We hire out emergency equipment to fire brigades and industrial sites, where it is driven hard by crews who don't own it. We need a tracked, radio-controlled firefighting robot with a water cannon, fed by hoses from a fire engine.

1. Volume is 100 units a year, at a purchase price of up to EUR 28,000.
2. It must discharge 40 L/s with 0.8 MPa at the nozzle, adjustable by radio from solid jet to wide fog.
3. The jet must aim at least 40 degrees to each side and from 35 to 70 degrees up. If power fails, the crew must still be able to aim it.
4. It takes two DN65 hoses with Machino couplings to JIS B 9911, and drags 60 m of charged hose in all over level concrete.
5. It drives at 1.0 m/s and carries 100 kg of kit on its deck.
6. It must pass a 900 mm doorway, climb a 100 mm kerb, and clear objects 100 mm high between its tracks.
7. Dry mass is limited to 240 kg by our loading ramps.
8. It runs for one hour at 1.9 kW from a 48 V battery. The battery must be exchangeable on site, and no item lifted by hand for that may exceed 25 kg.
9. Protection is IP65, and it must drive through 200 mm of standing water.
10. It works close to flames. While water flows, its body and tracks must be kept cool.
11. The operator needs a live forward picture and a light. One stop button on the machine must take power from every drive.
12. Our own workshop must be able to replace tracks, wheels and seals with hand tools.

**Design reasoning**

**What the jet does to a 200 kg machine**

1. *Recoil is the main load.* At 0.8 MPa water leaves at 40 m/s, so 40 kg/s pushes back with 1,600 N. At the lowest stop, 34 degrees, 1,326 N of that is horizontal and 895 N presses down. At an estimated 200 kg, the tracks need a grip of 1,326 / (1,962 + 895) = 0.46, to be tested in the wet. At 28 degrees they would need 0.52.

2. *The jet never goes flat.* At 34 degrees the tipping moment about the rear wheel is 1,600 × (0.731 cos 34 − 0.561 sin 34) = 468 N m. The weight resists it if the balance point lies at least 468 / 1,962 = 0.24 m ahead of that wheel. I estimate that tipping starts near 21 degrees, where the moment is 770 N m. A stop at 28 degrees would let it reach 611 N m, and 770 is only 1.26 times that: too little with crew behind. Hard stops therefore limit elevation to 34 to 80 degrees, which makes it 1.6 times.

3. *The nozzle returns to the middle plane.* A jet 50 mm off centre would put 1,326 × 0.05 = 66 N m on the pan joint, whose peak is 41 N m. The pipe therefore loops to one side, passes through the tilt joint and comes back by an elbow.

**Getting 40 L/s through**

4. *A 65 mm waterway.* Water runs through it at 12 m/s, a velocity pressure of 0.07 MPa. A 50 mm bore would give 20 m/s and 0.21 MPa. The two inlets do narrow to 50 mm, but each carries half the flow. From the inlet to the deck the pipe runs inside the hull, where nothing can snag it.

5. *An annular nozzle.* 40 L/s at 40 m/s needs 1,000 mm², but the jet contracts: with a usual coefficient, a gap of 1,020 mm² would pass only 40.8 × 0.9 = 37 L/s. A shim of 0.65 mm under the baffle opens the gap to about 1,115 mm². It is a laminated ring that starts at 1 mm and is peeled to suit a flow test. A sleeve slides 20 mm: forward for jet, back for fog. A self-locking 400 N actuator moves it.

6. *A check valve in each inlet.* The robot can then run on one hose without losing water through the other.

**Tracks that fit a doorway and stand in water**

7. *The sprocket sits at the apex of a triangular track.* At the rear wheel a sprocket of this size would have its axis 112 mm above the floor, under the 200 mm water line. At 312 mm the shaft seal stays dry. The price is a wrap of only 55 degrees, under two of the twelve teeth. A sprung front idler keeps about 830 N in the track so that it stays engaged.

8. *Motors lie along the walls.* A motor with its brake is 210 mm long. Two end to end take 420 of the hull's 463 mm, leaving under 22 mm for each reducer. Right-angle 30:1 gearboxes solve this, and overall width is 786 mm.

9. *Drive sizing.* At 3,000 rpm the sprocket turns at 100 rpm, and 12 pitches of 50.8 mm give 1.02 m/s. Rated torque of 75 N m at a pitch radius of 97 mm pulls 773 N per track, 1,546 N in all. Charged hose weighs about 3.7 kg/m; 60 m at a friction of 0.5 needs 1,090 N, and from the tracks a grip of 1,090 / 1,962 = 0.56. The 25 mm shaft sees 52 MPa in torsion at the 160 N m peak, before the keyseat's notch effect.

10. *Sprung road wheels.* Three arms a side give each wheel 12 mm of bump and 6 mm of droop. The idler's underside is 113 mm up, so a 100 mm kerb meets the sloping track.

**Aiming without brakes**

11. *Both joints use a one-start worm and a 64-tooth bronze wheel.* Spur gears would need a brake on each joint. The worm's 4.3 degree lead holds by friction, and a hand knob on the worm is there for aiming without power. At an efficiency of 0.36, pan gives 1.3 × 64 × 0.36 = 30 N m and tilt 62 N m. Tilt has to lift about 9 kg at 0.25 m, or 22 N m, plus seal friction.

12. *Two thin-section bearings carry each joint.* Tilt is the harder case: the recoil acts 83 mm outside its nearer row, and the rows are 52 mm apart, so that row carries 1,600 × 135 / 52 = 4.2 kN. Water pressure adds 3.5 kN of thrust. The bearings are rated at 15 kN. Two O-rings with a weep hole between them keep water pressure out of the gear room.

**A body for hire use, at 100 a year**

13. *Folded and welded steel sheet.* Castings or mouldings would need tooling that 100 units a year cannot repay within the price. The hull is 2.7 and 3.4 mm thick, the upper body 1.5 mm.

14. *Aluminium lids, 4.76 mm thick.* With 980 N at mid-span, a strip 300 mm wide over the 508 mm between the screw rows sees 110 MPa. In the body's 1.5 mm sheet it would see about 1,080 MPa. Steel lids of equal thickness would weigh nearly three times as much, against the ramp limit.

15. *A bolted bridge under the deck takes the recoil into both walls.* Shims fill the gap that the welded tub leaves.

16. *Four deck sprinklers feed from the main pipe.* Their sixteen 2 mm jets use roughly 1.4 L/s.

**Power, cables and hoses**

17. The 48 V, 40 Ah battery lies low in the front of the hull. A fuse and contactor feed two motor drivers; a converter supplies 24 V. The stop button drops the contactor and a relay, so all five drives lose supply and the track brakes close.

18. One conduit with a plug carries the monitor's wiring. The rear sprinkler hoses run below the electronics tray, and lid leads have service loops.

**Making**

- Hull, body, lids, frames and guards: laser cut and mostly folded, then powder coated.
- Small blocks: sawn from flat bar.
- Wheels and sprocket rims: turned nylon.
- Axles and posts: stainless bar, ground centreless.
- Sprockets: milled aluminium, anodised.
- Pipework: stainless tube, bought elbows and turned flanges, welded in a jig.
- Gear housings: turned from hollow bar, then milled. Spindles are ground after their bends are welded on.
- Bought: tracks, geared motors, dampers, bearings, couplings, battery, radios, camera and lamp, and the operator's 433 MHz hand control, video receiver and screen.

**Assembly and service**

1. Weld and coat the hull; fit inner frames, drives, arms, wheels and sprockets.
2. Loop on the tracks, fit the outer frames, tension, and add the side plates.
3. Lay in the main pipe, shim and bolt the bridge, then fit the inlet.
4. Fit battery and electronics tray, then screw on the upper body and its lids.
5. Set the bench-built monitor on the bridge, screw it down from above, and fit its pan drive.

For a battery change, the front lid slides clear with the monitor in place. The monitor pans aside and the pack lifts out by two handles.

**Check against the brief**

- Price: not costed; bought parts must be quoted and the work estimated against EUR 28,000 before release. Sheet metal, sawn blocks, repeated turned parts and bought drives serve it.
- Flow: not shown yet, as 44.6 × 0.9 = 40.1 L/s with the shim rests on an assumed coefficient; the flow test must settle it. The full 1 mm of shim opens 1,166 mm², enough down to a coefficient of 0.86; below that the baffle must be made smaller. Pipe losses come on top. Jet and fog shape: to be tested.
- Aim: met, 45 degrees each side and 35 to 79 degrees under control. Hand aiming: to be tested, as the knobs also turn the motors' gearboxes.
- Hoses: couplings met. Drag: to be tested, as it takes more grip than the recoil does; if the tracks slip, their tread must change.
- Speed: met at the motors' rated 3,000 rpm, 1.02 m/s. Deck load: strength met at 110 MPa if spread over 300 mm, as 5052-H32 yields at about 193 MPa; that strip would sag some 14 mm, so the lids' sag and sealing under it are to be tested, and the lids need ribs if the seal opens.
- Doorway: met, 786 mm. Clearance between tracks: met over the middle 440 mm, with about 140 mm when the springs are fully compressed; missed beside the rear wheels, where frames and tensioners hang lower. Question to the buyer: is 440 of the 490 mm enough, or must narrower rear wheels let the frame ends step in over the tracks? Kerb: to be tested.
- Mass: estimated at 200 to 215 kg, plus 5 kg for the larger battery; to be weighed.
- Running time: missed once the battery ages, as only a new one holds the 1,920 Wh for an hour at 1.9 kW. With both drivers at 20 A and 3.6 A for the rest, even that lasts 55 minutes. A 50 Ah pack must replace it, to hold 1,920 Wh when aged to 80 %; room for its case, under the hoses and cables that cross above it, is to be worked out.
- Battery: weight to lift met at 40 Ah, 19.5 kg; at 50 Ah it comes to 24.4 kg if it grows with capacity, so that pack is to be weighed. Exchange on site: to be tested, as the pack must pass close to the monitor, which a flat battery leaves to be panned by hand; 23 lid screws and four on the battery must come out first.
- IP65, wading and heat: to be tested.
- Light and stop: met. Picture: met, as each robot is delivered with a receiver that matches its 1.4 GHz transmitter, and a screen for the operator; the view through spray is to be tested.
- Workshop repair: met for tracks and wheels, which come off by screws and clips. Seal changes: to be tested.

Weak spots I accept: the short sprocket wrap; wheel bearings that run under water when wading; no flat jet; and no cooling when the water is off. Not accepted but open, until the buyer answers: frame ends that hang 58 mm above the floor beside the rear wheels.

**A battery too small for its old age**

The model that follows doesn't have the larger battery yet, nor the narrower rear wheels that the buyer may ask for. Price, wet grip, flow test, battery and the buyer's answer on clearance hold up its release.

design.py (build123d, millimetres) builds the pieces and their assembly, and ends with product, the parts list, where each made piece names the folder of its shop programs. Its other words: bodies: what moves as one, the first standing still; joins: how the copies of a body hold; joints: a tree, each at 0 in the pose drawn; stops: copies that meet at the end of a range; loops: pins that close a linkage; couples: gears, screws, belts and cables; rolls: how it runs on the floor; springs: their two ends; order: each copy with the way it comes from, and how far; show: about six seconds of the product at work; along: threaded on before the wire is fixed; bends: pressed aside as the other moves; carries: the load of its use; yearly: how many are made in a year; spec: the ratings, loads, sizes and flows of such a product; drives: what moves each axis; tools: tool points with their payload; harnesses: wires and cables with their ends, holds and runs, cut to length. Part 1 of 5:

FILE: design.py
"""Tracked firefighting robot with an electric water monitor. The nose points to -x; the left side is -y."""
import math
from collections import namedtuple
from functools import cache

from build123d import *


Turned = namedtuple("Turned", "outside inside edge", defaults=((), 0.5))  # two profiles of (radius, z), and the chamfer
Holes = namedtuple("Holes", "places d depth kind sink", defaults=("plain", 0))  # kind: plain, reamed, tapped; stopped; blind (stopped and tapped)
Thread = namedtuple("Thread", "male d pitch start end")


def steps(z, *lengths):
    """A turned profile from z upward. A length is (diameter, up to z), or (first diameter, last diameter, up to z)."""
    points = []
    for *d, top in lengths:
        points += [p for p in ((d[0] / 2, z), (d[-1] / 2, top)) if [p] != points[-1:]]
        z = top
    return points


def grooved(d, z, play=0, moving=False):
    """The land of diameter d, less its running play, up to an O-ring groove about z, and the groove."""
    return (d - play, z - GROOVE_W / 2), (d - 2 * (RUNNING_DEPTH if moving else GROOVE_DEPTH), z + GROOVE_W / 2)


def at(origin, z=(0, 0, 1), x=None):
    """A place whose z axis points along z."""
    return Location(Plane(origin, x or ((0, 1, 0) if abs(Vector(z).X) > 0.01 else (1, 0, 0)), z))


def ring(diameter, count, z, first=0):
    return [Rot(0, 0, first + 360 * k / count) * Pos(diameter / 2, 0, z) for k in range(count)]


def corners(length, width, z=0):
    return [Pos(i * length / 2, j * width / 2, z) for i in SIDES for j in SIDES]


def radial(radius, angle, z):
    return Rot(0, 0, angle) * at((radius, 0, z), (1, 0, 0))


def hook_holes(d, z, first=45, count=4):
    """Holes round a collar, for a pin spanner to DIN 1810 B."""
    return Holes([radial(d / 2, first + 360 * k / count, z) for k in range(count)], 6, 4, "stopped")


def heading(degrees):
    return math.cos(math.radians(degrees)), math.sin(math.radians(degrees))


def swung(point, degrees):
    """A point of an arm in side view, once the arm has turned so far about its pivot."""
    c, s = heading(degrees)
    return c * point[0] + s * point[1], c * point[1] - s * point[0]


def shifted(point, by, times=1):
    return point[0] + times * by[0], point[1] + times * by[1]


SIDES = (-1, 1)  # left, right
OVER = Rot(180, 0, 0)
ON = (Align.CENTER, Align.CENTER, Align.MIN)
UNDER = (Align.CENTER, Align.CENTER, Align.MAX)
PITCH = {3: 0.5, 4: 0.7, 5: 0.8, 6: 1, 8: 1.25, 10: 1.5, 12: 1.5, 16: 1.5, 20: 1.5}  # M12 and up: the fine threads of glands
SKIN, FLOOR, SHEET, WALL, PLATE, SLAB = 1.52, 2.66, 3.04, 3.42, 4.76, 12.7  # stock sheets
GASKET, GASKET_GAP, SPONGE, SPONGE_GAP = 1.5, 1.2, 2, 1.4  # solid and closed-cell EPDM, free and squeezed
SEAM = 0.03  # half the gap of a welded corner
GROOVE_W, GROOVE_DEPTH, RUNNING_DEPTH = 3.4, 2, 2.18  # for O-rings of 2.5 cord; those that slide or turn are greased, and squeezed a tenth
SPIGOT_D, SOCKET_D = 75, 75.1  # every sealed joint of the waterway
WATER_D = 65
FLANGE_D, FLANGE_GROOVE = 126, 116.5  # the drives' flanges on the hull: their O-ring lies outside the screws
BONDED_SEALS = {4: (7, 4.5, 1), 5: (10, 5.7, 1), 8: (14, 8.7, 1), 10: (16, 10.7, 1.5), 12: (18, 12.7, 1.5)}  # outside, bore, thickness
SEAL_T = {d: size[2] for d, size in BONDED_SEALS.items()}

# ---- Upper body
NOSE_X, NOSE_HALF, NOSE_LOW, NOSE_TOP = -543, 213, 398, 514
BROW_X, WAIST_X, DECK_END, TAIL_X = -205, 370, 465, 545
BODY_HALF, DECK_HALF, TAIL_HALF = 305, 267, 275
BODY_TOP, SHOULDER_Z, TAIL_TOP, SKIRT_Z = 567, 512, 472, 342
CHIN_X, ARCH_FRONT, ARCH_REAR, ARCH_Z = -460, 100, 200, 444
LID_Z = BODY_TOP + SPONGE_GAP
DECK_Z = LID_Z + PLATE  # the lids are thick enough to carry the mast
SLOPE, TAIL_SLOPE = math.atan2(BODY_TOP - NOSE_TOP, BROW_X - NOSE_X), math.atan2(BODY_TOP - TAIL_TOP, TAIL_X - DECK_END)
BONNET = Plane((BROW_X, 0, BODY_TOP), (math.cos(SLOPE), 0, math.sin(SLOPE)), (-math.sin(SLOPE), 0, math.cos(SLOPE)))
TRANSOM = Plane((TAIL_X, 0, TAIL_TOP), (0, 1, 0), (BODY_TOP - TAIL_TOP, 0, TAIL_X - DECK_END))  # x across, y up the slope
LID_HALF, LID_SEAM, LID_END, LID_END_HALF = 264, 38, 461, 248
BONNET_L, BONNET_HALF, BONNET_TAPER = 300, 220, 130
HATCH_HALF, FRONT_HATCH_L, CROSS_STRIP, REAR_HATCH_END, REAR_HATCH_HALF = 212, 200, 80, 438, 230
NECK_HOLE, LID_HOLE, BREATHER_ROOM = 118, 144, 26
DECK_SCREW_Y, DECK_SCREW_X = 254, (-170, -95, -20, 55, 130, 205, 280, 355)
TAIL_SCREW_X = 448
DECK_SCREWS = [(x, s * y) for s in SIDES for x, y in (*((x, DECK_SCREW_Y) for x in DECK_SCREW_X), (430, 243), (TAIL_SCREW_X, 174), (TAIL_SCREW_X, 58))]
BONNET_SCREWS = [(x, s * y) for s in SIDES for x, y in ((-254, 212), (-198, 226), (-142, 240), (-86, DECK_SCREW_Y))]
# Countersunk and painted screws hold the lids down along the leading edge, along the seam and round the monitor
NOSE_SCREWS = [(BONNET_SCREWS[0][0], y) for y in (-106, 0, 106)]
SEAM_SCREWS = [(x, s * y) for x, y in ((-52, 75), (24, 95), (24, 175), (52, 75), (52, 165)) for s in SIDES]
BONNET_LID = Location(BONNET) * Pos(0, 0, DECK_Z - BODY_TOP)
FRONT_LID_HOLES = [Holes([*(BONNET_LID * Pos(*p) for p in NOSE_SCREWS), *(Pos(x, y, DECK_Z) for x, y in SEAM_SCREWS if x < LID_SEAM)], 5.5, PLATE, sink=11.2)]
REAR_LID_HOLES = [Holes([Pos(x, y, DECK_Z) for x, y in SEAM_SCREWS if x > LID_SEAM], 5.5, PLATE, sink=11.2)]
SPARE_SEATS = [place for s in SIDES for place in (BONNET_LID * Pos(-18, s * 182), BONNET_LID * Pos(-18, s * 148), Pos(-148, s * 140, DECK_Z))]  # for optional gear; screws blank them
LAMP = at((NOSE_X, 0, 457), (-1, 0, 0))
BEZEL_SIZE, LAMP_WINDOW, LAMP_SCREWS = (290, 76), (246, 50), (272, 56)
PANEL = Location(TRANSOM) * Pos(133, 65, GASKET_GAP + SKIN)
PANEL_SIZE, PANEL_WINDOW, PANEL_SCREWS = (180, 82), (146, 56), (164, 66)
GAUGE_X, GAUGE_CUTOUT, BUTTON_X, STOP_X, BUTTON_HOLE = -38, (45.4, 26.4), 9, 44, 16.2
# A bracket draws the gauge's flange down on a sponge gasket, until it meets the gauge's back
GAUGE_FLANGE, GAUGE_BODY, GAUGE_SPONGE, GAUGE_GAP, GAUGE_STUDS = (53, 34), (45, 26, 20), 3, 2, [(s * 15, 0) for s in SIDES]
SPRINKLERS = [(x, s * y) for x, y in ((-165, 167), (410, 182)) for s in SIDES]
ANTENNAS = [(345, -210), (321, 158)]
AERIAL_LEAD, AERIAL_GLAND, AERIAL_TURN = (13, 0, 19), 68, -36  # the control antenna's lead leaves its base, and enters the deck behind it
BREATHER, DECK_SOCKET = (-35, -115), (122, -135)
SOCKET_SCREWS, SOCKET_FLANGE = (38, 4), 3
SOCKET_HOLES = Holes([Pos(*DECK_SOCKET) * p for p in ring(*SOCKET_SCREWS, DECK_Z)], 3, PLATE, "tapped")

# ---- Hull
HULL_HALF, FLOOR_Z, HULL_FRONT, HULL_REAR = 235, 160, -435, 485
HULL_IN = HULL_HALF - WALL
# One frame is welded on the tub's edge, and one gasket lies on it. The lids are screwed down hard on its standoffs
STANDOFF_D, STANDOFF_L, STANDOFF_ROOM, RIM_SPONGE = 7.1, 12, 9, 10
RIM_UNDER = STANDOFF_L - SPONGE_GAP  # depths under the body's outer face
RIM_DEPTH = RIM_UNDER - FLOOR
RIM_HALF, RIM_IN, RIM_FRONT, RIM_REAR = 263, 232, (-264, -222), (4, 40)  # the front bar along the bonnet, the rear bar up the transom
RIM_NOSE, RIM_NOSE_IN, RIM_TAIL = 230, 214, 247
# The upper body is screwed to the rim from below, by bosses that are welded under its skin. They squeeze the gasket by 3.6 mm, or 36 %
RIM_GAP, BOSS_D, BOSS_HOLE, BOSS_Y, REAR_SEAL_END = RIM_DEPTH - SKIN, 15.875, 10, 253, 21
BODY_BOSSES = [*(Pos(x, s * BOSS_Y, BODY_TOP) for x in (-132, 92, 318) for s in SIDES), *(Location(BONNET) * Pos(-114, s * BOSS_Y) for s in SIDES),
               *(Location(TRANSOM) * Pos(95 * k, 30) for k in range(-2, 3))]
BODY_BOSS, BODY_BOSS_HOLES = Turned(steps(0, (BOSS_D, RIM_GAP)), edge=0.3), [Holes([Pos(0, 0, RIM_GAP)], 6, RIM_GAP, "tapped")]
HULL_TAIL = TRANSOM.from_local_coords((0, 9, -RIM_UNDER))
HULL_LINE = [(HULL_FRONT, BODY_TOP - (BROW_X - HULL_FRONT) * math.tan(SLOPE) - RIM_UNDER / math.cos(SLOPE)), (HULL_FRONT, 392), (-318, FLOOR_Z), (HULL_REAR, FLOOR_Z),
             (HULL_REAR, HULL_TAIL.Z - (HULL_TAIL.X - HULL_REAR) / math.tan(TAIL_SLOPE)), (HULL_TAIL.X, HULL_TAIL.Z)]
SERVICE = at((HULL_REAR, -150, 248), (1, 0, 0))
SERVICE_SIZE, SERVICE_WINDOW, SERVICE_SCREWS = (150, 146), (112, 108), (132, 128)
BELLY = Pos(0, 0, FLOOR_Z) * OVER  # a hatch like the service hatch: the hull drains and is rinsed out through it
DRAIN_HOLES, DRAIN_STEM = (31, 6, 12), 6  # circle, count, diameter
CHARGE = at((HULL_REAR, 198, 300), (1, 0, 0))
LAMP_GLAND = at((HULL_FRONT, 0, 457), (-1, 0, 0))
BRIDGE_Z, BRIDGE_HALF, BRIDGE_LIP = BODY_TOP - SKIN, CROSS_STRIP, 40  # the deck's cross strip lies on it
# The bridge drops in with room to spare. It is set to the lids' holes in its slots, and none to four shims a side fill the gap that the welded tub leaves
BRIDGE_BOLTS, BRIDGE_SLOT, SHIM, BRIDGE_SHIMS, SHIM_SIZE = [(x, 530) for x in (-44, 44)], (15, 9), 0.91, 2, (120, 40)
BRIDGE_Y, BRIDGE_WASHER = HULL_IN - BRIDGE_SHIMS * SHIM, (16, 8.4, 1.6)
RISER_PILOT, RISER_SCREWS = 82, (102, 6)  # the main pipe's upper flange hangs under the bridge
BASE_D, BASE_SCREWS = 142, (131, 8)  # the monitor's flange is screwed down on it from above
BRIDGE_HOLES = [Holes([*(Pos(x, y, BRIDGE_Z) for x, y in SEAM_SCREWS), *ring(*BASE_SCREWS, BRIDGE_Z, 22.5)], 5, PLATE, "tapped"),
                Holes(ring(*RISER_SCREWS, BRIDGE_Z, 30), 6.6, PLATE, sink=13.44)]
TRAY_Z, TRAY_X, TRAY_HALF = 403, (60, 400), 228  # it comes out through the rear hatch
LEDGE_SIZE, LEDGE_HOLE, LEDGE_X = (30, 25.4, SLAB), 17, (175, 375)
TRAY_SCREWS = [(x, s * (HULL_IN - LEDGE_HOLE)) for s in SIDES for x in LEDGE_X]
BATTERY, BATTERY_SIZE, BATTERY_FEET = Pos(-198, 0, FLOOR_Z + FLOOR + SLAB), (226, 350, 190), (170, 384)
RAIL_SIZE = (220, 25.4, SLAB)
HANDLE_Y, HANDLE_SIZE = 105, (130, 45, 12)  # span, height, bar

# ---- Running gear
FRAME_GAP, ARM_GAP = 135, 115
TRACK_Y = HULL_HALF + PLATE + FRAME_GAP / 2
FRAME_OUT = FRAME_GAP / 2 + PLATE
TRACK_W, CARCASS, TREAD_H, TREAD_BASE, TREAD_TIP = 125, 11, 11, 26, 17
LUG_W, LUG_H, LUG_BASE, LUG_WAIST, LUG_TIP, LUGS = 32, 20, 30, 23, 10, 45  # each lug has a steel core
WHEEL_R, WHEEL_W, WHEEL_GROOVE = 66, 108, 34
AXLE_Z = WHEEL_R + CARCASS + TREAD_H
SPROCKET, SPROCKET_R, TEETH = (140, 312), 90, 12
SPROCKET_W, TOOTH_GAP, TOOTH_ROOT, TOOTH_TIP_R = WHEEL_GROOVE, 31.5, SPROCKET_R - LUG_H - 2, 3.5
IDLER, REAR_WHEEL = (-401, 201), (436, AXLE_Z)
ROAD_WHEELS = [(x, AXLE_Z) for x in (-288, -80, 160)]
WHEELS = [IDLER, *ROAD_WHEELS, REAR_WHEEL]
ARM_REACH, ARM_DROP, ARM_LEG, ARM_W, ARM_BOSS = 85, 50, 60, 26, 48
ARM_SWING = DROOP, BUMP = -4, 8  # from where the robot's weight sets the arms
POST_D, PIN_HOLE, PIN_D = 19.98, 14, 13.95
PIVOTS = [(x + ARM_REACH, z + ARM_DROP) for x, z in ROAD_WHEELS]
STOP_POST = (-round(ARM_W + POST_D) / 2, 55)  # from the arm's pivot, at full droop
ARM_FINGER = 90 + BUMP - DROOP - 2 * math.degrees(math.atan2(*STOP_POST))  # the leg meets the stop post at full droop, and this finger at full bump
ANCHOR = (105, 50)  # the damper's fixed eye, from the arm's pivot
# The idler swings forward on a sprung arm, and takes up 12 mm of slack from wear and from the front wheel's travel
IDLER_ARM, IDLER_RAKE, IDLER_PIN, IDLER_TAIL, TAIL_RAKE, IDLER_SWING = 88, 25, (3, -50), 52, 10, (-1, 8)
IDLER_STRUT, STRUT_RAKE, IDLER_LEG_W, TAIL_SLOT = 101.5, 23, 40, 20.6
IDLER_PIVOT = shifted(IDLER, heading(IDLER_RAKE), IDLER_ARM)
# The arms of one track: three for the road wheels, then the idler's
SPRUNG_WHEELS, ARM_PIVOTS = [*ROAD_WHEELS, IDLER], [*PIVOTS, IDLER_PIVOT]
ARM_PINS = [*(shifted(p, (0, ARM_LEG)) for p in PIVOTS), shifted(IDLER_PIVOT, IDLER_PIN)]
STOP_POSTS = [*(shifted(p, swung(STOP_POST, DROOP)) for p in PIVOTS), shifted(IDLER_PIVOT, heading(TAIL_RAKE), IDLER_TAIL)]
ANCHORS = [*(shifted(p, ANCHOR) for p in PIVOTS), shifted(ARM_PINS[-1], heading(STRUT_RAKE), IDLER_STRUT)]
DAMPER_L, DAMPER_SHUT = (math.dist(ANCHOR, swung((0, ARM_LEG), angle)) for angle in (0, BUMP))
# The spring passes over the rod's round eye and is pressed down; a slotted retainer then slides in under the eye's collar, and the spring keeps it there
SPRING_SEAT, SEAT_D, EYE_D, DAMPER_D, ROD_D, ROD_COLLAR = 15, 38, 23, 22, 8, (18, 10, 12.5)  # the collar: diameter, from, to
RETAINER_END = SPRING_SEAT + 2
BUMP_RUBBER, BUMP_SQUEEZE = (18, 7.7, 12), 4  # the rubber cushions the last third of the stroke
# Under the robot's weight the springs stand 4 mm into their stroke, and at full droop they are still seated
ROAD_SPRING = {"wire": 5.5, "outer": 35, "active_coils": 7, "free_length": 82, "fitted_length": round(DAMPER_L - 2 * SPRING_SEAT, 2)}
# The front wheel is a corner of the track's loop: its spring bears the track's tension as well
FRONT_SPRING = ROAD_SPRING | {"wire": 6.5, "outer": SEAT_D, "active_coils": 6, "free_length": 86.5}
IDLER_SPRING = FRONT_SPRING | {"active_coils": 6.5, "free_length": 91, "fitted_length": IDLER_STRUT - 2 * SPRING_SEAT}
FRAME_LINE = [(-382, 150), (-362, 122), (350, 122), (390, 58), (464, 60), (466, 84), (480, 100), (420, 146), (366, 202), (312, 240), (-180, 240), (-268, 268), (-338, 254), (-382, 205)]
FRAME_WINDOWS = [(-302, 180, 96, 64), (-140, 168, 44, 56), (-58, 180, 40, 76), (60, 180, 66, 76), (162, 172, 60, 60), (298, 162, 56, 44)]
TENSION_TRAVEL, SLIDE_SIZE, LUG_SIZE, LUG_X, LUG_SCREWS = (-19, 12), (30, 31.75), (15.875, 40), 394, 25
GUARD_LINE = [(-462, 233), (-377, 120), (392, 120), (434, 154), (151, 375)]
GUARD_RADII = (22, 10, 10, 6, 90)
GUARD_SCREWS = [(-178, 218), (-178, 173), (142, 226), (204, 210), (325, 200)]
GUARD_GAP = 7.5
GUARD_Y = TRACK_Y + FRAME_OUT + GUARD_GAP + SHEET
WHEEL_SEAT, CLIP_Z, CLIP_GROOVE, CLIP_SLOT, WHEEL_BORE = 34, 48, 49.5, 1.85, 46.8  # bearings 6204 and circlips DIN 472
WHEEL = Turned(steps(-WHEEL_W / 2, (2 * WHEEL_R, -WHEEL_GROOVE / 2), (2 * (WHEEL_R - LUG_H - 3), WHEEL_GROOVE / 2), (2 * WHEEL_R, WHEEL_W / 2)),
               steps(-WHEEL_W / 2, (WHEEL_BORE, -CLIP_Z - CLIP_SLOT), (CLIP_GROOVE, -CLIP_Z), (WHEEL_BORE, -WHEEL_SEAT), (41, WHEEL_SEAT),
                     (WHEEL_BORE, CLIP_Z), (CLIP_GROOVE, CLIP_Z + CLIP_SLOT), (WHEEL_BORE, WHEEL_W / 2)), 1)
SPACER_D, SPACER_BORE = 25.4, 20.5
ARM_HUB_L, BUSH_SEAT = FRAME_GAP - 3.4, 23
ARM_HUB = Turned(steps(-ARM_HUB_L / 2, (30, -ARM_GAP / 2), (31.75, ARM_GAP / 2), (30, ARM_HUB_L / 2)), steps(-ARM_HUB_L / 2, (BUSH_SEAT, ARM_HUB_L / 2)))
ARM_HUB_BORE = Holes([Pos(0, 0, ARM_HUB_L / 2)], BUSH_SEAT, ARM_HUB_L, "reamed")  # once both plates are welded on
EYE_W, EYE_SEAT, E_CLIP, ARM_CLIPS = 12, 6.15, (23, 12, 1.3), (-56.5, 56.5)  # DIN 6799 12
ARM_PIN = Turned(steps(-63, *[step for z in ARM_CLIPS for step in ((PIN_D, z - 0.7), (E_CLIP[1], z + 0.7))], (PIN_D, 63)))
ANCHOR_POST = Turned(steps(-FRAME_GAP / 2, (PIN_D, FRAME_GAP / 2)))
# Loose sleeves centre the damper's eyes, so that the pins have no groove where they bend most
PIN_SLEEVE, ANCHOR_SLEEVE = (Turned(steps(EYE_SEAT, (19.05, end)), steps(EYE_SEAT, (14.5, end)), 0.3) for end in (ARM_CLIPS[1] - 0.8, FRAME_GAP / 2 - 0.1))
ANCHOR_HOLES = [Holes([turn * Pos(0, 0, FRAME_GAP / 2) for turn in (Location(), OVER)], 8, 15, "blind")]
GUARD_SPACER = Turned(steps(0, (SPACER_D, GUARD_GAP)), steps(0, (5.5, GUARD_GAP)))
SLIDE_HOLES = [Holes([Pos(0, 0, SLAB)], 10.5, SLAB, sink=22.4)]
LUG_HOLES = [Holes([Pos(0, s * LUG_SCREWS / 2, SLAB) for s in SIDES], 5.5, SLAB, sink=11.2),
             Holes([at((LUG_SIZE[0] / 2, 0, SLAB / 2), (1, 0, 0))], 6, LUG_SIZE[0], "tapped")]

# ---- Track drive; z runs outward from the hull's wall
DRIVE_PCD, HUB_PCD, RIM_PCD, SPROCKET_BORE = 100, 70, 122, 50
SPROCKET_Z = TRACK_Y - HULL_HALF
DRIVE_BEARINGS, DRIVE_SEAL, HUB_START, HUB_END = (-9, 21), 45.5, 50, 106.5  # bearings 6206
DRIVE_HOUSING = Turned(steps(-9, (71.95, 0), (FLANGE_D, 10), (76, 48)), steps(-9, (62.02, 37), (54, 38), (47, DRIVE_SEAL), (34, 48)), 1)
DRIVE_HOUSING_HOLES = [Holes([p * OVER for p in ring(DRIVE_PCD, 4, 0, 45)], 9, 10)]
QUILL_SEAT, BEARING_SEAT, HUB_SEAT = 24.99, 30.01, 25.01  # h6, k6 and k6
DRIVE_SHAFT = Turned(steps(-88, (QUILL_SEAT, -11), (BEARING_SEAT, 7), (36, 21), (BEARING_SEAT, HUB_START), (HUB_SEAT, HUB_END - 0.5)), edge=1)
DRIVE_SHAFT_HOLES = [Holes([Pos(0, 0, HUB_END - 0.5)], 10, 23, "blind")]
DRIVE_KEY, DRIVE_KEY_Z, HUB_KEY, HUB_KEY_Z, DRIVE_KEY_FLOOR, DRIVE_KEYWAY = (8, 7, 70), -50, (8, 7, 50), 78, 8.5, 15.8  # DIN 6885
HUB_FLANGE = SPROCKET_Z + SPROCKET_W / 2
SPROCKET_HUB = Turned(steps(HUB_START, (SPROCKET_BORE - 0.1, HUB_FLANGE), (88, HUB_FLANGE + 10), (44, HUB_END)), steps(HUB_START, (25, HUB_END)), 1)
SPROCKET_HUB_HOLES = [Holes(ring(HUB_PCD, 4, HUB_FLANGE + 10), 9, 10)]
SPROCKET_HOLES = [Holes(ring(HUB_PCD, 4, SPROCKET_W / 2), 8, 23, "blind"), Holes(ring(RIM_PCD, 4, SPROCKET_W / 2, 45), 6.6, SPROCKET_W)]
RIM_WEB, RIM_WASHER = 28, (18, 6.4, 1.6)  # ISO 7093
SPROCKET_RIM = Turned(steps(SPROCKET_W / 2, (2 * SPROCKET_R, WHEEL_W / 2)), steps(SPROCKET_W / 2, (100, RIM_WEB), (156, WHEEL_W / 2)), 1)
SPROCKET_RIM_HOLES = [Holes(ring(RIM_PCD, 4, RIM_WEB, 45), 6.6, RIM_WEB - SPROCKET_W / 2)]

# ---- Pipework
INLET_Z, PIPE_D, PIPE_WALL, PIPE_BEND = 243, 76.2, 3, 152  # the run inside the hull
FLANGE_BOLTS, FLANGE_T, PIPE_SEAT, PIPE_FLANGE_D = (46, 86), 15.5, 18, 118
FLANGE_NECK, PIPE_SOCKET = [(PIPE_FLANGE_D, FLANGE_T), (83, 28)], [(SOCKET_D, 15), (70, PIPE_SEAT), (76.5, 28)]
PIPE_FLANGE = Turned(steps(0, *FLANGE_NECK), steps(0, (76.5, SOCKET_D, 2), *PIPE_SOCKET), 1)
PIPE_FLANGE_HOLES = [Holes(corners(*FLANGE_BOLTS, FLANGE_T), 9, FLANGE_T)]
# Its pilot lines the bridge's cut hole, so that the monitor's O-ring meets nothing but a turned lead-in of 20 degrees
RISER_FLANGE = Turned(steps(-4.3, (RISER_PILOT, 0), *FLANGE_NECK), steps(-4.3, (77.5, SOCKET_D, -1), *PIPE_SOCKET), 1)
RISER_FLANGE_HOLES = [Holes([p * OVER for p in ring(*RISER_SCREWS, 0, 30)], 6, FLANGE_T, "tapped")]
# The pipe hangs from the bridge. Its rear end floats 3 mm every way in the wall's opening, and none to six shims fill the gap there
PIPE_SHIMS, PIPE_FLOAT, PIPE_SHIM_BORE = 3, 3, 80
PIPE_FACE = FLOOR + PIPE_SHIMS * SHIM
PIPE_REAR, PIPE_TOP = HULL_REAR - PIPE_FACE - PIPE_SEAT, BRIDGE_Z - PLATE - PIPE_SEAT
TAP_Z, TAP_HOLE = 478, 16  # the sprinklers' feed
TAP_BOSS = Turned(steps(-3, (15.8, 0), (25.4, 30)), steps(-3, (12, 12), (20.5, 16), (20, 30)))
TAP_THREAD = Thread(False, 20, 1.5, 30, 16)
Y_FLANGE_T, Y_ANGLE, BRANCH_L = 16, 35, 81  # the torch passes between the two valve housings
Y_FLANGE_D, Y_GROOVE, Y_SEAL, Y_SPIGOT = 136, 126.5, -12.5, -17  # its O-ring lies outside the wall's opening, wherever the pipe floats to
Y_FLANGE = Turned(steps(Y_SPIGOT, *grooved(SPIGOT_D, Y_SEAL), (SPIGOT_D, 0), (Y_FLANGE_D, Y_FLANGE_T)), steps(Y_SPIGOT, (WATER_D, 0), (WATER_D, 70, Y_FLANGE_T)), 1)
DRAIN = radial(Y_FLANGE_D / 2, -90, 9)
Y_FLANGE_HOLES = [Holes([p * OVER for p in corners(*FLANGE_BOLTS)], 8, Y_FLANGE_T, "tapped"), Holes([DRAIN], 8, 14, "blind"), Holes([DRAIN], 5, 37)]
# The spider and the M74 x 1.5 joint are the same in the inlets' check valves and in the nozzle; z = 0 at the mouth
SPIDER_D, SPIDER_T, SPIDER_BORE = 71.7, 9.53, 10
VALVE_MOUTH, VALVE_SPIDER, VALVE_LIFT = BRANCH_L + 47, -45, 11
POPPET_Z, POPPET_DISC = -10, 6
VALVE_HOUSING = Turned(steps(-51, (82, 0)), steps(-51, (76.5, BRANCH_L - VALVE_MOUTH), (67, VALVE_SPIDER), (72, -21), (74.6, -17), (74, -9), (SOCKET_D, 0)))
SOCKET_THREAD, SPIGOT_THREAD = Thread(False, 74, 1.5, -9, -17), Thread(True, 74, 1.5, -20, -11.5)
SPIGOT_STEPS = [(74, -11.5), (71.6, -8.5), *grooved(SPIGOT_D, -4.5), (SPIGOT_D, 0)]
G2, G2_PITCH = 59.614, 2.309  # ISO 228
VALVE_SEAT = Turned(steps(-20, *SPIGOT_STEPS, (80, 18)), steps(-20, (68.5, 60, POPPET_Z), (50, 0), (56.6, 2), (60.4, 6), (G2, 18)))
VALVE_SEAT_HOLES = [hook_holes(80, 9)]
COUPLING_SOCKET, COUPLING_THREAD = Thread(False, G2, G2_PITCH, 18, 6), Thread(True, G2, G2_PITCH, 2, 14)
# DN65 Machino male end, JIS B 9911: the push ring slides up to the head, and lifts the claws of the hose's end
MACHINO_HEAD, MACHINO_SHANK, COUPLING_FLATS, RING_START, RING_END, RING_TRAVEL, COUPLING_END = 68.5, 63.5, 65, 32, 54, 8, 78
COUPLING = Turned(steps(2, (G2, 14), (56, 18), (71, RING_START), (MACHINO_SHANK, RING_END + RING_TRAVEL), (MACHINO_HEAD, COUPLING_END - 4), (MACHINO_HEAD, 66, COUPLING_END)),
                  steps(2, (50, 20), (50, 57, 46), (57, COUPLING_END)))
PUSH_RING = Turned(steps(RING_START, (80, RING_START + 5), (MACHINO_HEAD, RING_END - 3), (MACHINO_HEAD, 65, RING_END)), steps(RING_START, (MACHINO_SHANK + 0.2, RING_END)), 0.2)
POPPET = Turned(steps(-40, (9.8, VALVE_SPIDER + SPIDER_T + VALVE_LIFT - POPPET_Z), (14, -POPPET_DISC), (54, 0)))
VALVE_SPRING = {"wire": 1.1, "outer": 18, "active_coils": 3, "free_length": 25, "fitted_length": round(POPPET_Z - POPPET_DISC - VALVE_SPIDER - SPIDER_T, 2)}
SPRINKLER = Turned(steps(-23, (12, -3), (9.8, 0), (33, 3), (17, 13), (10, 19), (6.04, 24)))
SPRINKLER_CAP = Turned(steps(15.5, (22, 22), (22, 16, 24)), steps(15.5, (21, 10.4, 19), (6, 24)), 0.3)  # the jets strike the cone in its underside
SPRINKLER_THREAD = Thread(True, 12, 1.5, -23, -3)
FITTING_THREAD, FITTING_MOUTH = Thread(False, 12, 1.5, -14, -24), -37
SPRINKLER_BORE, SPRINKLER_JETS = Holes([Pos(0, 0, -23) * OVER], 4.5, 40.5, "stopped"), [Holes([radial(5, a, 17) for a in (0, 90)], 2, 10)]

# ---- Swivel, for pan and tilt
DRUM_D, DRUM_L, TILT_FLANGE_D, COVER_T = 118, 96, 142, 6
SWIVEL_BEARINGS, WORM_Z, DUST_SEAL, INLET_SEAL, INLET_SPIGOT, SPINDLE_END = (-64, -12), -33, 2.6, 3.7, 7.5, 12  # bearings 6816
# Two O-rings part the water from the gear room. What passes the first drips out of a gallery between them, so the second sees no pressure
SPINDLE_NOSE, NOSE_SEALS, GALLERY_D, WEEP_D = INLET_SPIGOT + 0.5 - DRUM_L, (-84.4, -75), 76, 3
WEEP_Z = sum(NOSE_SEALS) / 2
WEEP_HOLES = [Holes([radial(DRUM_D / 2, angle, WEEP_Z)], WEEP_D, 22) for angle in (90, 145)]  # pan; tilt, where it points down
MODULE, WHEEL_TEETH, WHEEL_FACE, WORM_D, WORM_L = 1.5, 64, 14, 20, 36
LEAD_ANGLE = math.degrees(math.asin(MODULE / WORM_D))
LEAD = math.pi * MODULE / heading(LEAD_ANGLE)[0]
PITCH_R = WHEEL_TEETH * LEAD / (2 * math.pi)
WORM_X, BACKLASH = PITCH_R + WORM_D / 2, 0.15
WORM_TIP = 1  # width of the thread's root
DRUM_BORE = steps(-DRUM_L, (SOCKET_D, WEEP_Z - 2.4), (SOCKET_D, GALLERY_D, WEEP_Z - 1.6), (GALLERY_D, WEEP_Z + 1.6), (GALLERY_D, SOCKET_D, WEEP_Z + 2.4),
                  (SOCKET_D, -72), (92, -64), (100.03, -52), (102, -14), (100.03, 0))
DRUM_FOOT = (112, 6)  # it stands in the base ring
PAN_HOUSING = Turned(steps(-DRUM_L, (DRUM_FOOT[0], DRUM_FOOT[1] - DRUM_L), (DRUM_D, 0)), DRUM_BORE, 1)
TILT_HOUSING = Turned(steps(-DRUM_L, (DRUM_D, -9), (TILT_FLANGE_D, 0)), DRUM_BORE, 1)
PAN_SCREWS, TILT_SCREWS = (109, 12), (129, 24)  # circle, count; the tilt cover has both rings
NECK_BOLTS, NECK_TURN = (36, 90), Rot(0, 0, -122.4)  # they stand clear of the return bend
WINDOW_X, WINDOW_W = 45.5, 25
CASE_SCREWS, CASE_PAD, PAD_D, CASE_COUNTERBORE = (32, 36), 56, 6, (4.5, 7.5)
DRUM_PADS = [at((CASE_PAD, i * CASE_SCREWS[0] / 2, WORM_Z + j * CASE_SCREWS[1] / 2), (1, 0, 0)) for i in SIDES for j in SIDES]
STOP_ANGLE, STOP_Z, LOCK_Z, RELIEF_Z = 225, -20, -67.5, -39
NIPPLES = [radial(DRUM_D / 2, angle, WORM_Z) for angle in (90, 270)]  # pan, tilt
STOP_HOLE, *DRUM_PLUGS = (radial(DRUM_D / 2, STOP_ANGLE, z) for z in (STOP_Z, LOCK_Z, RELIEF_Z))  # one plug covers the lock ring's screws, and one lets old grease out
DRUM_HOLES = [Holes(DRUM_PADS, 4, 9, "tapped"), Holes([STOP_HOLE], 8, 9, "tapped"), Holes(DRUM_PLUGS, 5, 14, "tapped"), Holes(ring(*PAN_SCREWS, 0), 4, 7.5, "blind")]
# A pressure sensor stands ahead of the pan housing; its port slants down to the water at the spindle's nose
SENSOR_PORT, PORT_SLANT, SENSOR_X, SENSOR_NECK, ELBOW_TOP = -84, 15, -74, 16, 13
SENSOR_SEAT = radial(DRUM_D / 2, 180, SENSOR_PORT)
SENSOR_DRILLING = at((-DRUM_D / 2, 0, SENSOR_PORT + 1.5), (-heading(PORT_SLANT)[0], 0, heading(PORT_SLANT)[1]))
BRACKET_W, BRACKET_FOOT, BRACKET_Z = 26, 30, (-66, -33)
BRACKET_SCREWS = [radial(DRUM_D / 2, 180, z) for z in (-48, -39)]
DOWEL, DOWEL_D, DOWEL_L, DOWEL_IN = Pos(48, 0), 6, 35, 9  # it clocks housing, ring and base to the bridge
FOOT_THREAD = 15
PAN_HOUSING_HOLES = [*DRUM_HOLES, WEEP_HOLES[0], Holes(NIPPLES[:1], 6, 9, "tapped"), Holes([p * OVER for p in corners(*FLANGE_BOLTS, -DRUM_L)], 8, FOOT_THREAD, "blind"),
                     Holes([DOWEL * Pos(0, 0, -DRUM_L) * OVER], DOWEL_D, DOWEL_IN, "stopped"), Holes([SENSOR_SEAT], 8, 11, "blind"), Holes([SENSOR_DRILLING], 2.5, 23.5),
                     Holes(BRACKET_SCREWS, 4, 9, "tapped")]
TILT_HOUSING_HOLES = [*DRUM_HOLES, WEEP_HOLES[1], Holes(NIPPLES[1:], 6, 9, "tapped"), Holes(ring(*TILT_SCREWS, 0), 4, 9, "tapped"),
                      Holes([NECK_TURN * p * OVER for p in corners(*NECK_BOLTS, -DRUM_L)], 8, FOOT_THREAD, "blind")]
COVER_BORE = steps(-2, (94, -1), (86.1, COVER_T))
PAN_COVER, TILT_COVER = (Turned(steps(-2, (99.95, 0), (d, COVER_T)), COVER_BORE) for d in (DRUM_D, TILT_FLANGE_D))
PAN_COVER_HOLES, TILT_COVER_HOLES = ([Holes(ring(*PAN_SCREWS, COVER_T) + more, 4.5, COVER_T)] for more in ([], ring(*TILT_SCREWS, COVER_T)))
SEAL_PLAY = 0.2  # only the bearings and the O-rings touch
SPINDLE_SEAT, DUST_D = 79.99, 86
SPINDLE = Turned(steps(SPINDLE_NOSE, *[step for z in NOSE_SEALS for step in grooved(SPIGOT_D, z, SEAL_PLAY, True)], (SPIGOT_D - SEAL_PLAY, -71), (78, -64.5), (75.6, -61.5),
                       (SPINDLE_SEAT, -4), (79, -2), *grooved(DUST_D, DUST_SEAL, SEAL_PLAY, True), (DUST_D - SEAL_PLAY, 7), (76, SPINDLE_END)),
                 steps(SPINDLE_NOSE, (WATER_D, SPINDLE_END)))
SPINDLE_THREAD, LOCK_RING_THREAD = Thread(True, 78, 1.5, -71, -64.5), Thread(False, 78, 1.5, -64, -71)
LOCK_RING = Turned(steps(-71, (88, -64)), steps(-71, (78, -64)))
LOCK_SCREWS = [radial(44, STOP_ANGLE + a, LOCK_Z) for a in (0, 90)]
LOCK_RING_HOLES = [Holes([radial(44, a, LOCK_Z) for a in (0, 90, 180, 270)], 3, 2.5, "stopped"), Holes(LOCK_SCREWS, 4, 6, "tapped")]  # for a hook spanner, and to lock it
WHEEL_KEY, WHEEL_KEY_FLOOR, WHEEL_KEYWAY = (5, 5, 36), 37, 42.3  # DIN 6885
WHEEL_TOP = WORM_Z + WHEEL_FACE / 2
# The wheel is throated: its teeth wrap the worm, and bear on it along a line 11 to 14 long
ROOT_ARC, WHEEL_D, THROAT_D, THROAT_HALF = WORM_D / 2 + 1.25 * MODULE, 99.7, round(2 * (PITCH_R + MODULE), 2), (0.6, 2)
WORM_WHEEL = Turned(steps(-54, (88, WORM_Z - WHEEL_FACE / 2), (WHEEL_D, WORM_Z - THROAT_HALF[1]), (WHEEL_D, THROAT_D, WORM_Z - THROAT_HALF[0]), (THROAT_D, WORM_Z + THROAT_HALF[0]),
                          (THROAT_D, WHEEL_D, WORM_Z + THROAT_HALF[1]), (WHEEL_D, WHEEL_TOP)), steps(-54, (80.04, WHEEL_TOP)))
# The end stops: the dog of a screw in the housing runs in a gap in this ring's collar, and the wheel's key turns the ring
STOP_COLLAR, STOP_FLOOR, STOP_TIP, DOG_D, DOG_L = (-24, -15), 42.6, 45.8, 5.5, 4.2
STOP_SPIGOT = 8  # the jaws hold it by this, which is then faced off
STOP_RING = Turned(steps(WHEEL_TOP - STOP_SPIGOT, (88, STOP_COLLAR[0]), (99, STOP_COLLAR[1]), (88, SWIVEL_BEARINGS[1])), steps(WHEEL_TOP - STOP_SPIGOT, (80.04, SWIVEL_BEARINGS[1])))
# Worm drive; z runs from the mesh to the motor, x away from the wheel
CASE_HALF, CASE_DEPTH, CASE_START, CASE_END, CASE_SEAT = 23, 22, -56, 78, 16
WORM_BEARINGS, WORM_SEAL, KNOB_Z = (-48, 67.5), -52.5, -58  # bearings 6902
WORM_SHIM = (27.9, 22, 0.45)  # peeled at assembly, to leave the worm 0.05 of end float
# The worm comes in from the motor's end, and a cone to ISO 3601-2 leads its greased O-ring into the seal's bore
SEAL_BORE, SEAL_MOUTH, LEAD_IN_L, LEAD_IN_ANGLE = 15.1, -49, 1.8, 15
LEAD_IN_D = SEAL_BORE + 2 * LEAD_IN_L * math.tan(math.radians(LEAD_IN_ANGLE))
CASE_BORE = steps(CASE_START, (SEAL_BORE, SEAL_MOUTH - LEAD_IN_L), (SEAL_BORE, LEAD_IN_D, SEAL_MOUTH), (24, -48), (28.02, CASE_END))
MOTOR_SCREWS, MOTOR_L, MOTOR_LEAD = (36, 36), 131, (0, -27, 50)
BOX_SCREWS = [(17, 0), (-17, 45)]
CASE_HOLES = [Holes(corners(*MOTOR_SCREWS, CASE_END), 4, 10, "blind"), Holes([at((CASE_DEPTH, y, z), (1, 0, 0)) for y, z in BOX_SCREWS], 4, 9, "blind"),
              Holes([p * OVER for p in corners(*MOTOR_SCREWS, CASE_START)], 4, 8, "blind")]
WORM_ENDS, WORM_SEAT, KNOB_SEAT = (-72, 75), 15.01, 7.98
WORM = Turned(steps(WORM_ENDS[0], (KNOB_SEAT, -57), (WORM_SEAT, WORM_SEAL - 1), (12.6, WORM_SEAL + 1), (WORM_SEAT, -41), (18, -30), (16, -WORM_L / 2),
                    (WORM_D + 2 * MODULE, WORM_L / 2), (16, 30), (18, WORM_BEARINGS[1]), (WORM_SEAT, WORM_ENDS[1])))
WORM_SOCKET, WORM_KEYWAY, KNOB_FLAT = Holes([Pos(0, 0, WORM_ENDS[1])], 8.1, 17, "stopped"), (3, 5.5, 12), 3.2
KNOB = Turned(steps(0, (20, 9), (36, 20)), steps(0, (8, 20)), 1)
KNOB_HOLES, KNOB_SCALLOPS = [Holes([radial(10, 0, 4.5)], 4, 7, "tapped")], (42, 6, 14)
KNOB_SOCKET = (8, 14, 20)  # across flats, from, to: a hexagon key cranks the knob

# ---- Monitor
PAN_Z, ELBOW_D, ELBOW_R, ELBOW_WALL, LOOP_Y, LOOP_DROP = 683, 76, 64, 4, 205, 28  # bends: DN65 short radius, GB/T 12459
CROSS_Z = PAN_Z + SPINDLE_END + ELBOW_R
TILT_X, TILT_Y, TILT_Z = -math.sqrt(4 * ELBOW_R ** 2 - LOOP_DROP ** 2), ELBOW_R + SPINDLE_END, CROSS_Z - LOOP_DROP
ELEVATION, MOTOR_SLANT = 35, 45
# From stop to stop; the controller halts a degree short. Under 21 degrees the full jet's recoil would tip the robot backward
PAN_RANGE, TILT_RANGE = (-46, 46), (34, 80)
TILT_TRAVEL = tuple(end - ELEVATION for end in TILT_RANGE)
BASE_RING_T, BASE_RING_H, BASE_RING_D, BASE_FLANGE = 5, 10.5, 120, 579
BASE_TOP, BASE_SEAL, BASE_END = PAN_Z - DRUM_L - BASE_RING_T, BRIDGE_Z - PLATE - 6.5, PAN_Z - DRUM_L + INLET_SPIGOT
# Its foot stands on the bridge, and its flange squeezes a gasket on the deck
MONITOR_BASE = Turned(steps(BASE_SEAL - 4.5, *grooved(SPIGOT_D, BASE_SEAL), (SPIGOT_D, BRIDGE_Z), (NECK_HOLE - 2, BODY_TOP + GASKET_GAP), (BASE_D, BASE_FLANGE), (BASE_RING_D, BASE_TOP),
                            *grooved(SPIGOT_D, PAN_Z - DRUM_L + INLET_SEAL), (SPIGOT_D, BASE_END)), steps(BASE_SEAL - 4.5, (WATER_D, BASE_END)), 0.4)
FOOT_COUNTERBORE = (14, 9)  # base and ring are screwed to the pan housing on the bench
FOOT_SEATS = [p * OVER for p in corners(*FLANGE_BOLTS, BRIDGE_Z + FOOT_COUNTERBORE[1])]
MONITOR_BASE_HOLES = [Holes(ring(*BASE_SCREWS, BASE_FLANGE, 22.5), 5.5, BASE_FLANGE - BODY_TOP), Holes(corners(*FLANGE_BOLTS, BASE_TOP), 9, BASE_TOP - BRIDGE_Z),
                      Holes([DOWEL * Pos(0, 0, BASE_TOP)], DOWEL_D + 0.5, BASE_TOP - BRIDGE_Z)]
BASE_RING = Turned(steps(0, (BASE_RING_D, BASE_RING_H)), steps(0, (75.3, BASE_RING_T), (DRUM_FOOT[0] + 0.6, BASE_RING_H)), 1)
BASE_RING_HOLES = [Holes(corners(*FLANGE_BOLTS, BASE_RING_T), 9, BASE_RING_T), Holes([DOWEL * Pos(0, 0, BASE_RING_T)], DOWEL_D + 0.5, BASE_RING_T)]
NECK_L, NECK_T = LOOP_Y - TILT_Y - DRUM_L, 13
NECK_FLANGE = Turned(steps(-INLET_SPIGOT, *grooved(SPIGOT_D, -INLET_SEAL), (SPIGOT_D, 0), (DRUM_D, NECK_T), (ELBOW_D, NECK_L)),
                     steps(-INLET_SPIGOT, (WATER_D, NECK_T), (WATER_D, 68, NECK_L)))
NECK_FLANGE_HOLES = [Holes(corners(*NECK_BOLTS, NECK_T), 9, NECK_T)]
BOX_SIZE, BOX_WALL, BOX_SHIFT, BOX_LID_SCREWS = (112, 58, 34), 4, 21, (101, 47)  # x across the robot, y up, z rearward
BOX_GLANDS = [at((x, BOX_SIZE[1] / 2, 19), (0, 1, 0)) for x in (-4, 30)]
CONDUIT_GLAND, SENSOR_GLAND = (at((s * BOX_SIZE[0] / 2, y, z), (s, 0, 0)) for s, y, z in ((-1, 2, 19), (1, 6, 15)))
STRIP, STRIP_SIZE, STRIP_SCREWS, STRIP_PITCH = Pos(12, -19, BOX_WALL), (56, 10, 17), 49, 3
BOX_HOLES = [Holes(corners(*BOX_LID_SCREWS, BOX_SIZE[2]), 4, 9, "blind"), Holes([Pos(z - BOX_SHIFT, -y, BOX_WALL) for y, z in BOX_SCREWS], 4.5, BOX_WALL),
             Holes([STRIP * Pos(s * STRIP_SCREWS / 2, 0) for s in SIDES], 3, BOX_WALL, "tapped"), Holes(BOX_GLANDS, 16, BOX_WALL, "tapped"), Holes([CONDUIT_GLAND], 20, BOX_WALL, "tapped"),
             Holes([SENSOR_GLAND], 12, BOX_WALL, "tapped")]

# ---- Nozzle
OUTLET = Turned(steps(ELBOW_R, (ELBOW_D, 117), (73, 124), (77.9, 142), (73, 148)), steps(ELBOW_R, (68, 62, 117), (62, 148)))
OUTLET_THREAD, NOZZLE_THREAD = Thread(True, 77.9, 3.387, 142, 124), Thread(False, 78.3, 3.387, 127, 142)  # 2.5 inch NH
NOZZLE_MOUTH, NOZZLE_SPIDER, NOZZLE_GASKET, NOZZLE_GASKET_T = 241, 208, 150.5, 3
# The swivel nut turns on the dogs of six screws in the body's groove, and draws the nozzle tight with its actuator on top
SWIVEL_Z, SWIVEL_END = 158, 165
SWIVEL_NUT = Turned(steps(127, (94, SWIVEL_END)), steps(127, (NOZZLE_THREAD.d, NOZZLE_THREAD.end), (79, SWIVEL_END)), 1)
SWIVEL_NUT_HOLES = [Holes([radial(47, 30 + 60 * k, SWIVEL_Z) for k in range(6)], 8, 8.5, "tapped"), hook_holes(94, 147, 0, 6)]
NOZZLE_BODY = Turned(steps(NOZZLE_GASKET, (78.8, SWIVEL_Z - DOG_D / 2), (71, SWIVEL_Z + DOG_D / 2 + 0.3), (78.8, SWIVEL_END + 1), (84, NOZZLE_MOUTH)),
                     steps(NOZZLE_GASKET, (60, NOZZLE_SPIDER), (72, 220), (74.6, 224), (74, 232), (SOCKET_D, NOZZLE_MOUTH)))
BARREL_SOCKET, BARREL_THREAD = (t._replace(start=t.start + NOZZLE_MOUTH, end=t.end + NOZZLE_MOUTH) for t in (SOCKET_THREAD, SPIGOT_THREAD))
ACTUATOR_PAD, ACTUATOR_X, ACTUATOR_FOOT = 40, 75, (168, 206)
ACTUATOR_SCREWS = [at((ACTUATOR_PAD, s * 8, z), (1, 0, 0)) for s in SIDES for z in (174, 186)]
NOZZLE_BODY_HOLES = [Holes(ACTUATOR_SCREWS, 4, 7.2, "blind"), hook_holes(84, 196, 90, 2)]
BARREL_SEALS, BARREL_END, SLEEVE_START, SLEEVE_TRAVEL, GUIDE_Z = (308, 356), 370, 281, 20, 321

BARREL = Turned(steps(NOZZLE_SPIDER + SPIDER_T, (71.6, NOZZLE_MOUTH - 20), *[(d, NOZZLE_MOUTH + z) for d, z in SPIGOT_STEPS[:-1]], (SPIGOT_D, NOZZLE_MOUTH + 0.3),
                      (84, 252), (76, 259), (88, SLEEVE_START), *grooved(SPIGOT_D, BARREL_SEALS[0], moving=True), (SPIGOT_D, GUIDE_Z - 3), (68, GUIDE_Z + SLEEVE_TRAVEL + 3),
                      *grooved(SPIGOT_D, BARREL_SEALS[1], moving=True), (SPIGOT_D, BARREL_END)), steps(NOZZLE_SPIDER + SPIDER_T, (60, 366.8), (60, 71, BARREL_END)))
BARREL_HOLES = [hook_holes(84, 246.5)]
SLEEVE = Turned(steps(SLEEVE_START, (92, 100, 288), (100, 340), (112, 126, 347), (126, 382), (118, 390)), steps(SLEEVE_START, (SOCKET_D, 371), (SOCKET_D, 106, 380), (106, 390)), 1)
SLEEVE_FLUTES, FOG_TEETH, SLEEVE_PAD, LUG_Z = (136, 12, 22), (24, 6.35, 383), 48, 308  # flutes: circle, count, diameter; teeth: count, gap, root
FLUTE_ENDS, LUG_FOOT = (340, 376), (LUG_Z, LUG_Z + 26)
PUSH_LUG = (34.925, 25.4, 6.35, 22)  # legs, wall, length
LUG_SCREW_PLACES = [at((SLEEVE_PAD, s * 6, LUG_Z + 17), (1, 0, 0)) for s in SIDES]
SLEEVE_HOLES = [Holes(LUG_SCREW_PLACES, 4, 7, "blind"), Holes([radial(50, 180, GUIDE_Z)], 6, 14, "tapped")]
PUSH_LUG_HOLES = [Holes([at((PUSH_LUG[2], s * 6, 17), (1, 0, 0)) for s in SIDES], 4.5, PUSH_LUG[2]), Holes([Pos(ACTUATOR_X - SLEEVE_PAD, 0, PUSH_LUG[2])], 5.5, PUSH_LUG[2])]
BAFFLE_Z = 361
BAFFLE_SHIM = (14, 8.2, 0.65)  # peeled at the flow test, to set the gap round the baffle
STEM = Turned(steps(195, (10, 210), (7.7, 213), (9.95, NOZZLE_SPIDER + SPIDER_T), (15.875, BAFFLE_Z)))
STEM_THREAD, STEM_HOLES = Thread(True, 10, 1.5, 195, 210), [Holes([Pos(0, 0, BAFFLE_Z)], 8, 17, "blind")]
BAFFLE = Turned(steps(BAFFLE_Z, (17, 63, 374.2), (63, 382)), steps(BAFFLE_Z, (8.2, 372), (14, 382)))

# ---- Camera mast; z from the deck
MAST, MAST_D, MAST_WALL, MAST_SEAT, MAST_TOP, FOOT_PCD = Pos(225, -186, DECK_Z), 31.75, 2, 20, 362, 77
MAST_FOOT = Turned(steps(0, (88, 5), (64, 37, 40), (37, 44)), steps(0, (27, MAST_SEAT), (32, 44)))
MAST_FOOT_HOLES = [Holes(ring(FOOT_PCD, 4, 5, 45), 5.5, 5)]
HOOD_L, HOOD_W, HOOD_H, HOOD_CHAMFER, LENS_Z, HOOD_SCREWS = 142, 112, 110, 26, 60, (112, 50)

# ---- On the tray: place, size, the spacing of two screws, sockets and M5 studs
Unit = namedtuple("Unit", "x y size screws sockets studs phases", defaults=((), None))
PLUGS = {"SB175": (54, 25, 22), "XT90": (21, 10, 10), "XT60": (15.5, 8.2, 8), "SMA": (8, 8, 4), "JST VH 2": (7.9, 8.5, 7), "JST VH 3": (11.8, 8.5, 7),
         **{f"JST XH {pins}": (2.5 * pins + 2.3, 5.7, 5) for pins in (2, 3, 4, 7)}}  # the makers' widths, heights and depths
ACROSS = Rot(0, 0, 90)
PHASE_BLOCK, PHASE_PITCH = (32, 16, 10), 10.16
DRIVERS = [Unit(275, s * 165, (150, 84, 42), (0, 96), {"XT90": Pos(-64, 18, 42) * ACROSS, "JST XH 3": Pos(-64, -22, 42) * ACROSS, "JST XH 7": at((75, 18, 24), (1, 0, 0))},
                phases=at((75, -18, 24), (1, 0, 0))) for s in SIDES]
RADIOS = [Unit(112, -178, (84, 56, 24), (0, 68), {"JST XH 3": Pos(32, 14, 24) * ACROSS, "SMA": Pos(32, -14, 24), "JST XH 4": Pos(-32, 0, 24) * ACROSS}),
          Unit(112, 178, (84, 56, 24), (0, 68), {"JST XH 4": Pos(32, -14, 24) * ACROSS, "SMA": Pos(32, 14, 24)})]
CONVERTER = Unit(112, 92, (74, 60, 32), (0, 72), {"JST VH 3": Pos(27, 14, 32) * ACROSS, "JST VH 2": Pos(27, -14, 32) * ACROSS})
FUSE_BLOCK = Unit(105, -88, (50, 44, 40), (0, 56), {}, [(-15, 0), (15, 12), (15, -12)])
CONTACTOR = Unit(158, -94, (44, 44, 40), (0, 56), {"JST XH 2": Pos(0, 16, 40)}, [(-12, 0), (12, 0)])
DRIVE_FUSES = FUSE_BLOCK._replace(x=2 * CONTACTOR.x - FUSE_BLOCK.x)
LINKED, LINK_W, LINK_T = [((FUSE_BLOCK, 2), (CONTACTOR, 0)), ((CONTACTOR, 1), (DRIVE_FUSES, 0))], 14, SKIN  # studs that copper links join
LINKS = [[Vector(u.x + u.studs[k][0], u.y + u.studs[k][1], TRAY_Z + u.size[2]) for u, k in pair] for pair in LINKED]
BUS_BAR = Unit(130, 18, (96, 22, 16), (108, 0), {}, [(x, 0) for x in (-36, -12, 12, 36)])
MAIN_SOCKET, BATTERY_SOCKET = Pos(60, -55, BATTERY_SIZE[2]) * ACROSS, Pos(60, 140, BATTERY_SIZE[2])
GAUGE_SOCKET, BUTTON_DEPTH, STOP_DEPTH = Pos(0, 0, -GAUGE_BODY[2]) * OVER, 26, 28
MOUNT_H, LUG_T = 5, 1
TRAY_TIES = [Pos(x, 84, TRAY_Z) for x in (370, 250)]
LEFT_TIES = [at((x, -HULL_IN, z), (0, 1, 0)) for x, z in ((-320, 470), (-150, 470), (20, 470), (150, 515), (210, 490))]
RIGHT_TIES = [at((x, HULL_IN, z), (0, -1, 0)) for x, z in ((370, 460), (180, 460), (-10, 460), (210, 490))]
CASE_TIES = [Pos(WORM_X, 66, PAN_Z + WORM_Z - CASE_HALF) * OVER]
TIE_MOUNTS = TRAY_TIES + LEFT_TIES + RIGHT_TIES + CASE_TIES
UNITS = [*DRIVERS, *RADIOS, CONVERTER, CONTACTOR, FUSE_BLOCK, DRIVE_FUSES, BUS_BAR]
UNIT_SCREWS, FOOT_T = [(u.x + s * u.screws[0] / 2, u.y + s * u.screws[1] / 2) for u in UNITS for s in SIDES], 3
BOARD_SIZE, BOARD_CORNER, BOARD_LIFT = (150, 110, 1.6), 3, 10
BOARD = Pos(305, 0, TRAY_Z + BOARD_LIFT)
BOARD_HOLES = [(x, s * 50) for x in (-70, 0, 70) for s in SIDES]
TRAY_HOLES = [Holes([BOARD * Pos(x, y, -BOARD_LIFT) for x, y in BOARD_HOLES], 3, SHEET, "tapped"), Holes([Pos(x, y, TRAY_Z) for x, y in TRAY_SCREWS], 7, SHEET)]


# ======== Features


def chamfered(piece):
    """The outside and the inside profile of a turned piece, with each square outer corner chamfered."""
    inside = piece.inside or [(0, piece.outside[0][1]), (0, piece.outside[-1][1])]
    loop, cut = [*piece.outside, *inside[::-1]], []
    for k, corner in enumerate(loop):
        a, b = Vector(loop[k - 1]) - Vector(corner), Vector(loop[(k + 1) % len(loop)]) - Vector(corner)
        size = min(piece.edge, max(round(0.2 * min(a.length, b.length), 1), 0.2))
        square = corner[0] > 0 and b.normalized().cross(a.normalized()).Z > 0.99 and min(a.length, b.length) > 0.45
        cut.append([tuple(Vector(corner) + v.normalized() * size)[:2] for v in (a, b)] if square else [corner])
    count = len(piece.outside)
    return sum(cut[:count], []), sum(cut[count:], [])[::-1]


def half_section(piece):
    outside, inside = chamfered(piece)
    with BuildSketch(Plane.XZ) as section:
        Polygon(*outside, *inside[::-1], align=None)
    return section.sketch


def drill_depth(holes):
    """How deep the tap drill's full diameter goes."""
    return holes.depth + 1.6 * PITCH[holes.d] if holes.kind == "blind" else holes.depth


def drill(*sets):
    """Cuts sets of holes in the piece that is being built. Blind holes end in the drill's point."""
    for holes in sets:
        r, deep = holes.d / 2, drill_depth(holes)
        core = r - PITCH[holes.d] / 2 if holes.kind == "blind" else r
        mouth = [(holes.sink / 2, 0), (r, r - holes.sink / 2)] if holes.sink else [(r, 0)]
        floor = [(core, -holes.depth), (core, -deep)] if holes.kind == "blind" else []
        with BuildSketch(Plane.XZ) as section:
            Polygon((0, -deep - (0.6 * core if holes.kind in ("blind", "stopped") else 0)), *floor[::-1], (r, -holes.depth), *mouth[::-1], (0, 0), align=None)
        tool = revolve(section.sketch, Axis.Z, mode=Mode.PRIVATE)
        with Locations(*holes.places):
            add(tool, mode=Mode.SUBTRACT)


def pierce(plane, points, d, reach=6):
    """Round holes through the sheet that lies at a plane."""
    with Locations(*[Location(Plane(plane) if isinstance(plane, Location) else plane) * (p if isinstance(p, Location) else Pos(*p)) for p in points]):
        Cylinder(d / 2, 2 * reach, mode=Mode.SUBTRACT)


def outline(points, radius=0, plane=Plane.XY):
    """A polygon with rounded corners: one radius, or one for each corner."""
    radii = radius if isinstance(radius, (tuple, list)) else [radius] * len(points)
    turn = sum(a[0] * b[1] - a[1] * b[0] for a, b in zip(points, [*points[1:], points[0]]))
    with BuildSketch(plane) as shape:
        Polygon(*points[::1 if turn > 0 else -1], align=None)
        for corner, r in zip(points, radii):
            if r:
                fillet(shape.vertices().sort_by_distance((*corner, 0))[0], r)
    return shape.sketch


def panel(size, radius, place=Location(), window=None, screws=None, d=0):
    """A rounded rectangle, with a window and four screw holes if it has them."""
    with BuildSketch(Plane(place)) as shape:
        RectangleRounded(*size[:2], radius)
        if window:
            RectangleRounded(*window, radius, mode=Mode.SUBTRACT)
        if screws:
            with GridLocations(*screws, 2, 2):
                Circle(d / 2, mode=Mode.SUBTRACT)
    return shape.sketch


def annulus(outer, bore, plane=Plane.XY):
    with BuildSketch(plane) as shape:
        Circle(outer / 2)
        Circle(bore / 2, mode=Mode.SUBTRACT)
    return shape.sketch


def bent_section(points, t, plane):
    """The section of a folded strip. points run along one face, the metal lies to their left, and the inside radius is t."""
    ways = [(Vector(b) - Vector(a)).normalized() for a, b in zip(points, points[1:])]
    back, near, far = [], [], []
    for p, a, b in zip(points, [ways[0], *ways], [*ways, ways[-1]]):
        mitre, turn = (a + b) * (t / (1 + a.dot(b))), a.cross(b).Z
        back.append((p[0] - mitre.Y, p[1] + mitre.X))
        near.append(0 if abs(turn) < 1e-6 else 2 * t if turn > 0 else t)
        far.append(near[-1] and 3 * t - near[-1])
    return outline([*points, *back[::-1]], near + far[::-1], plane)
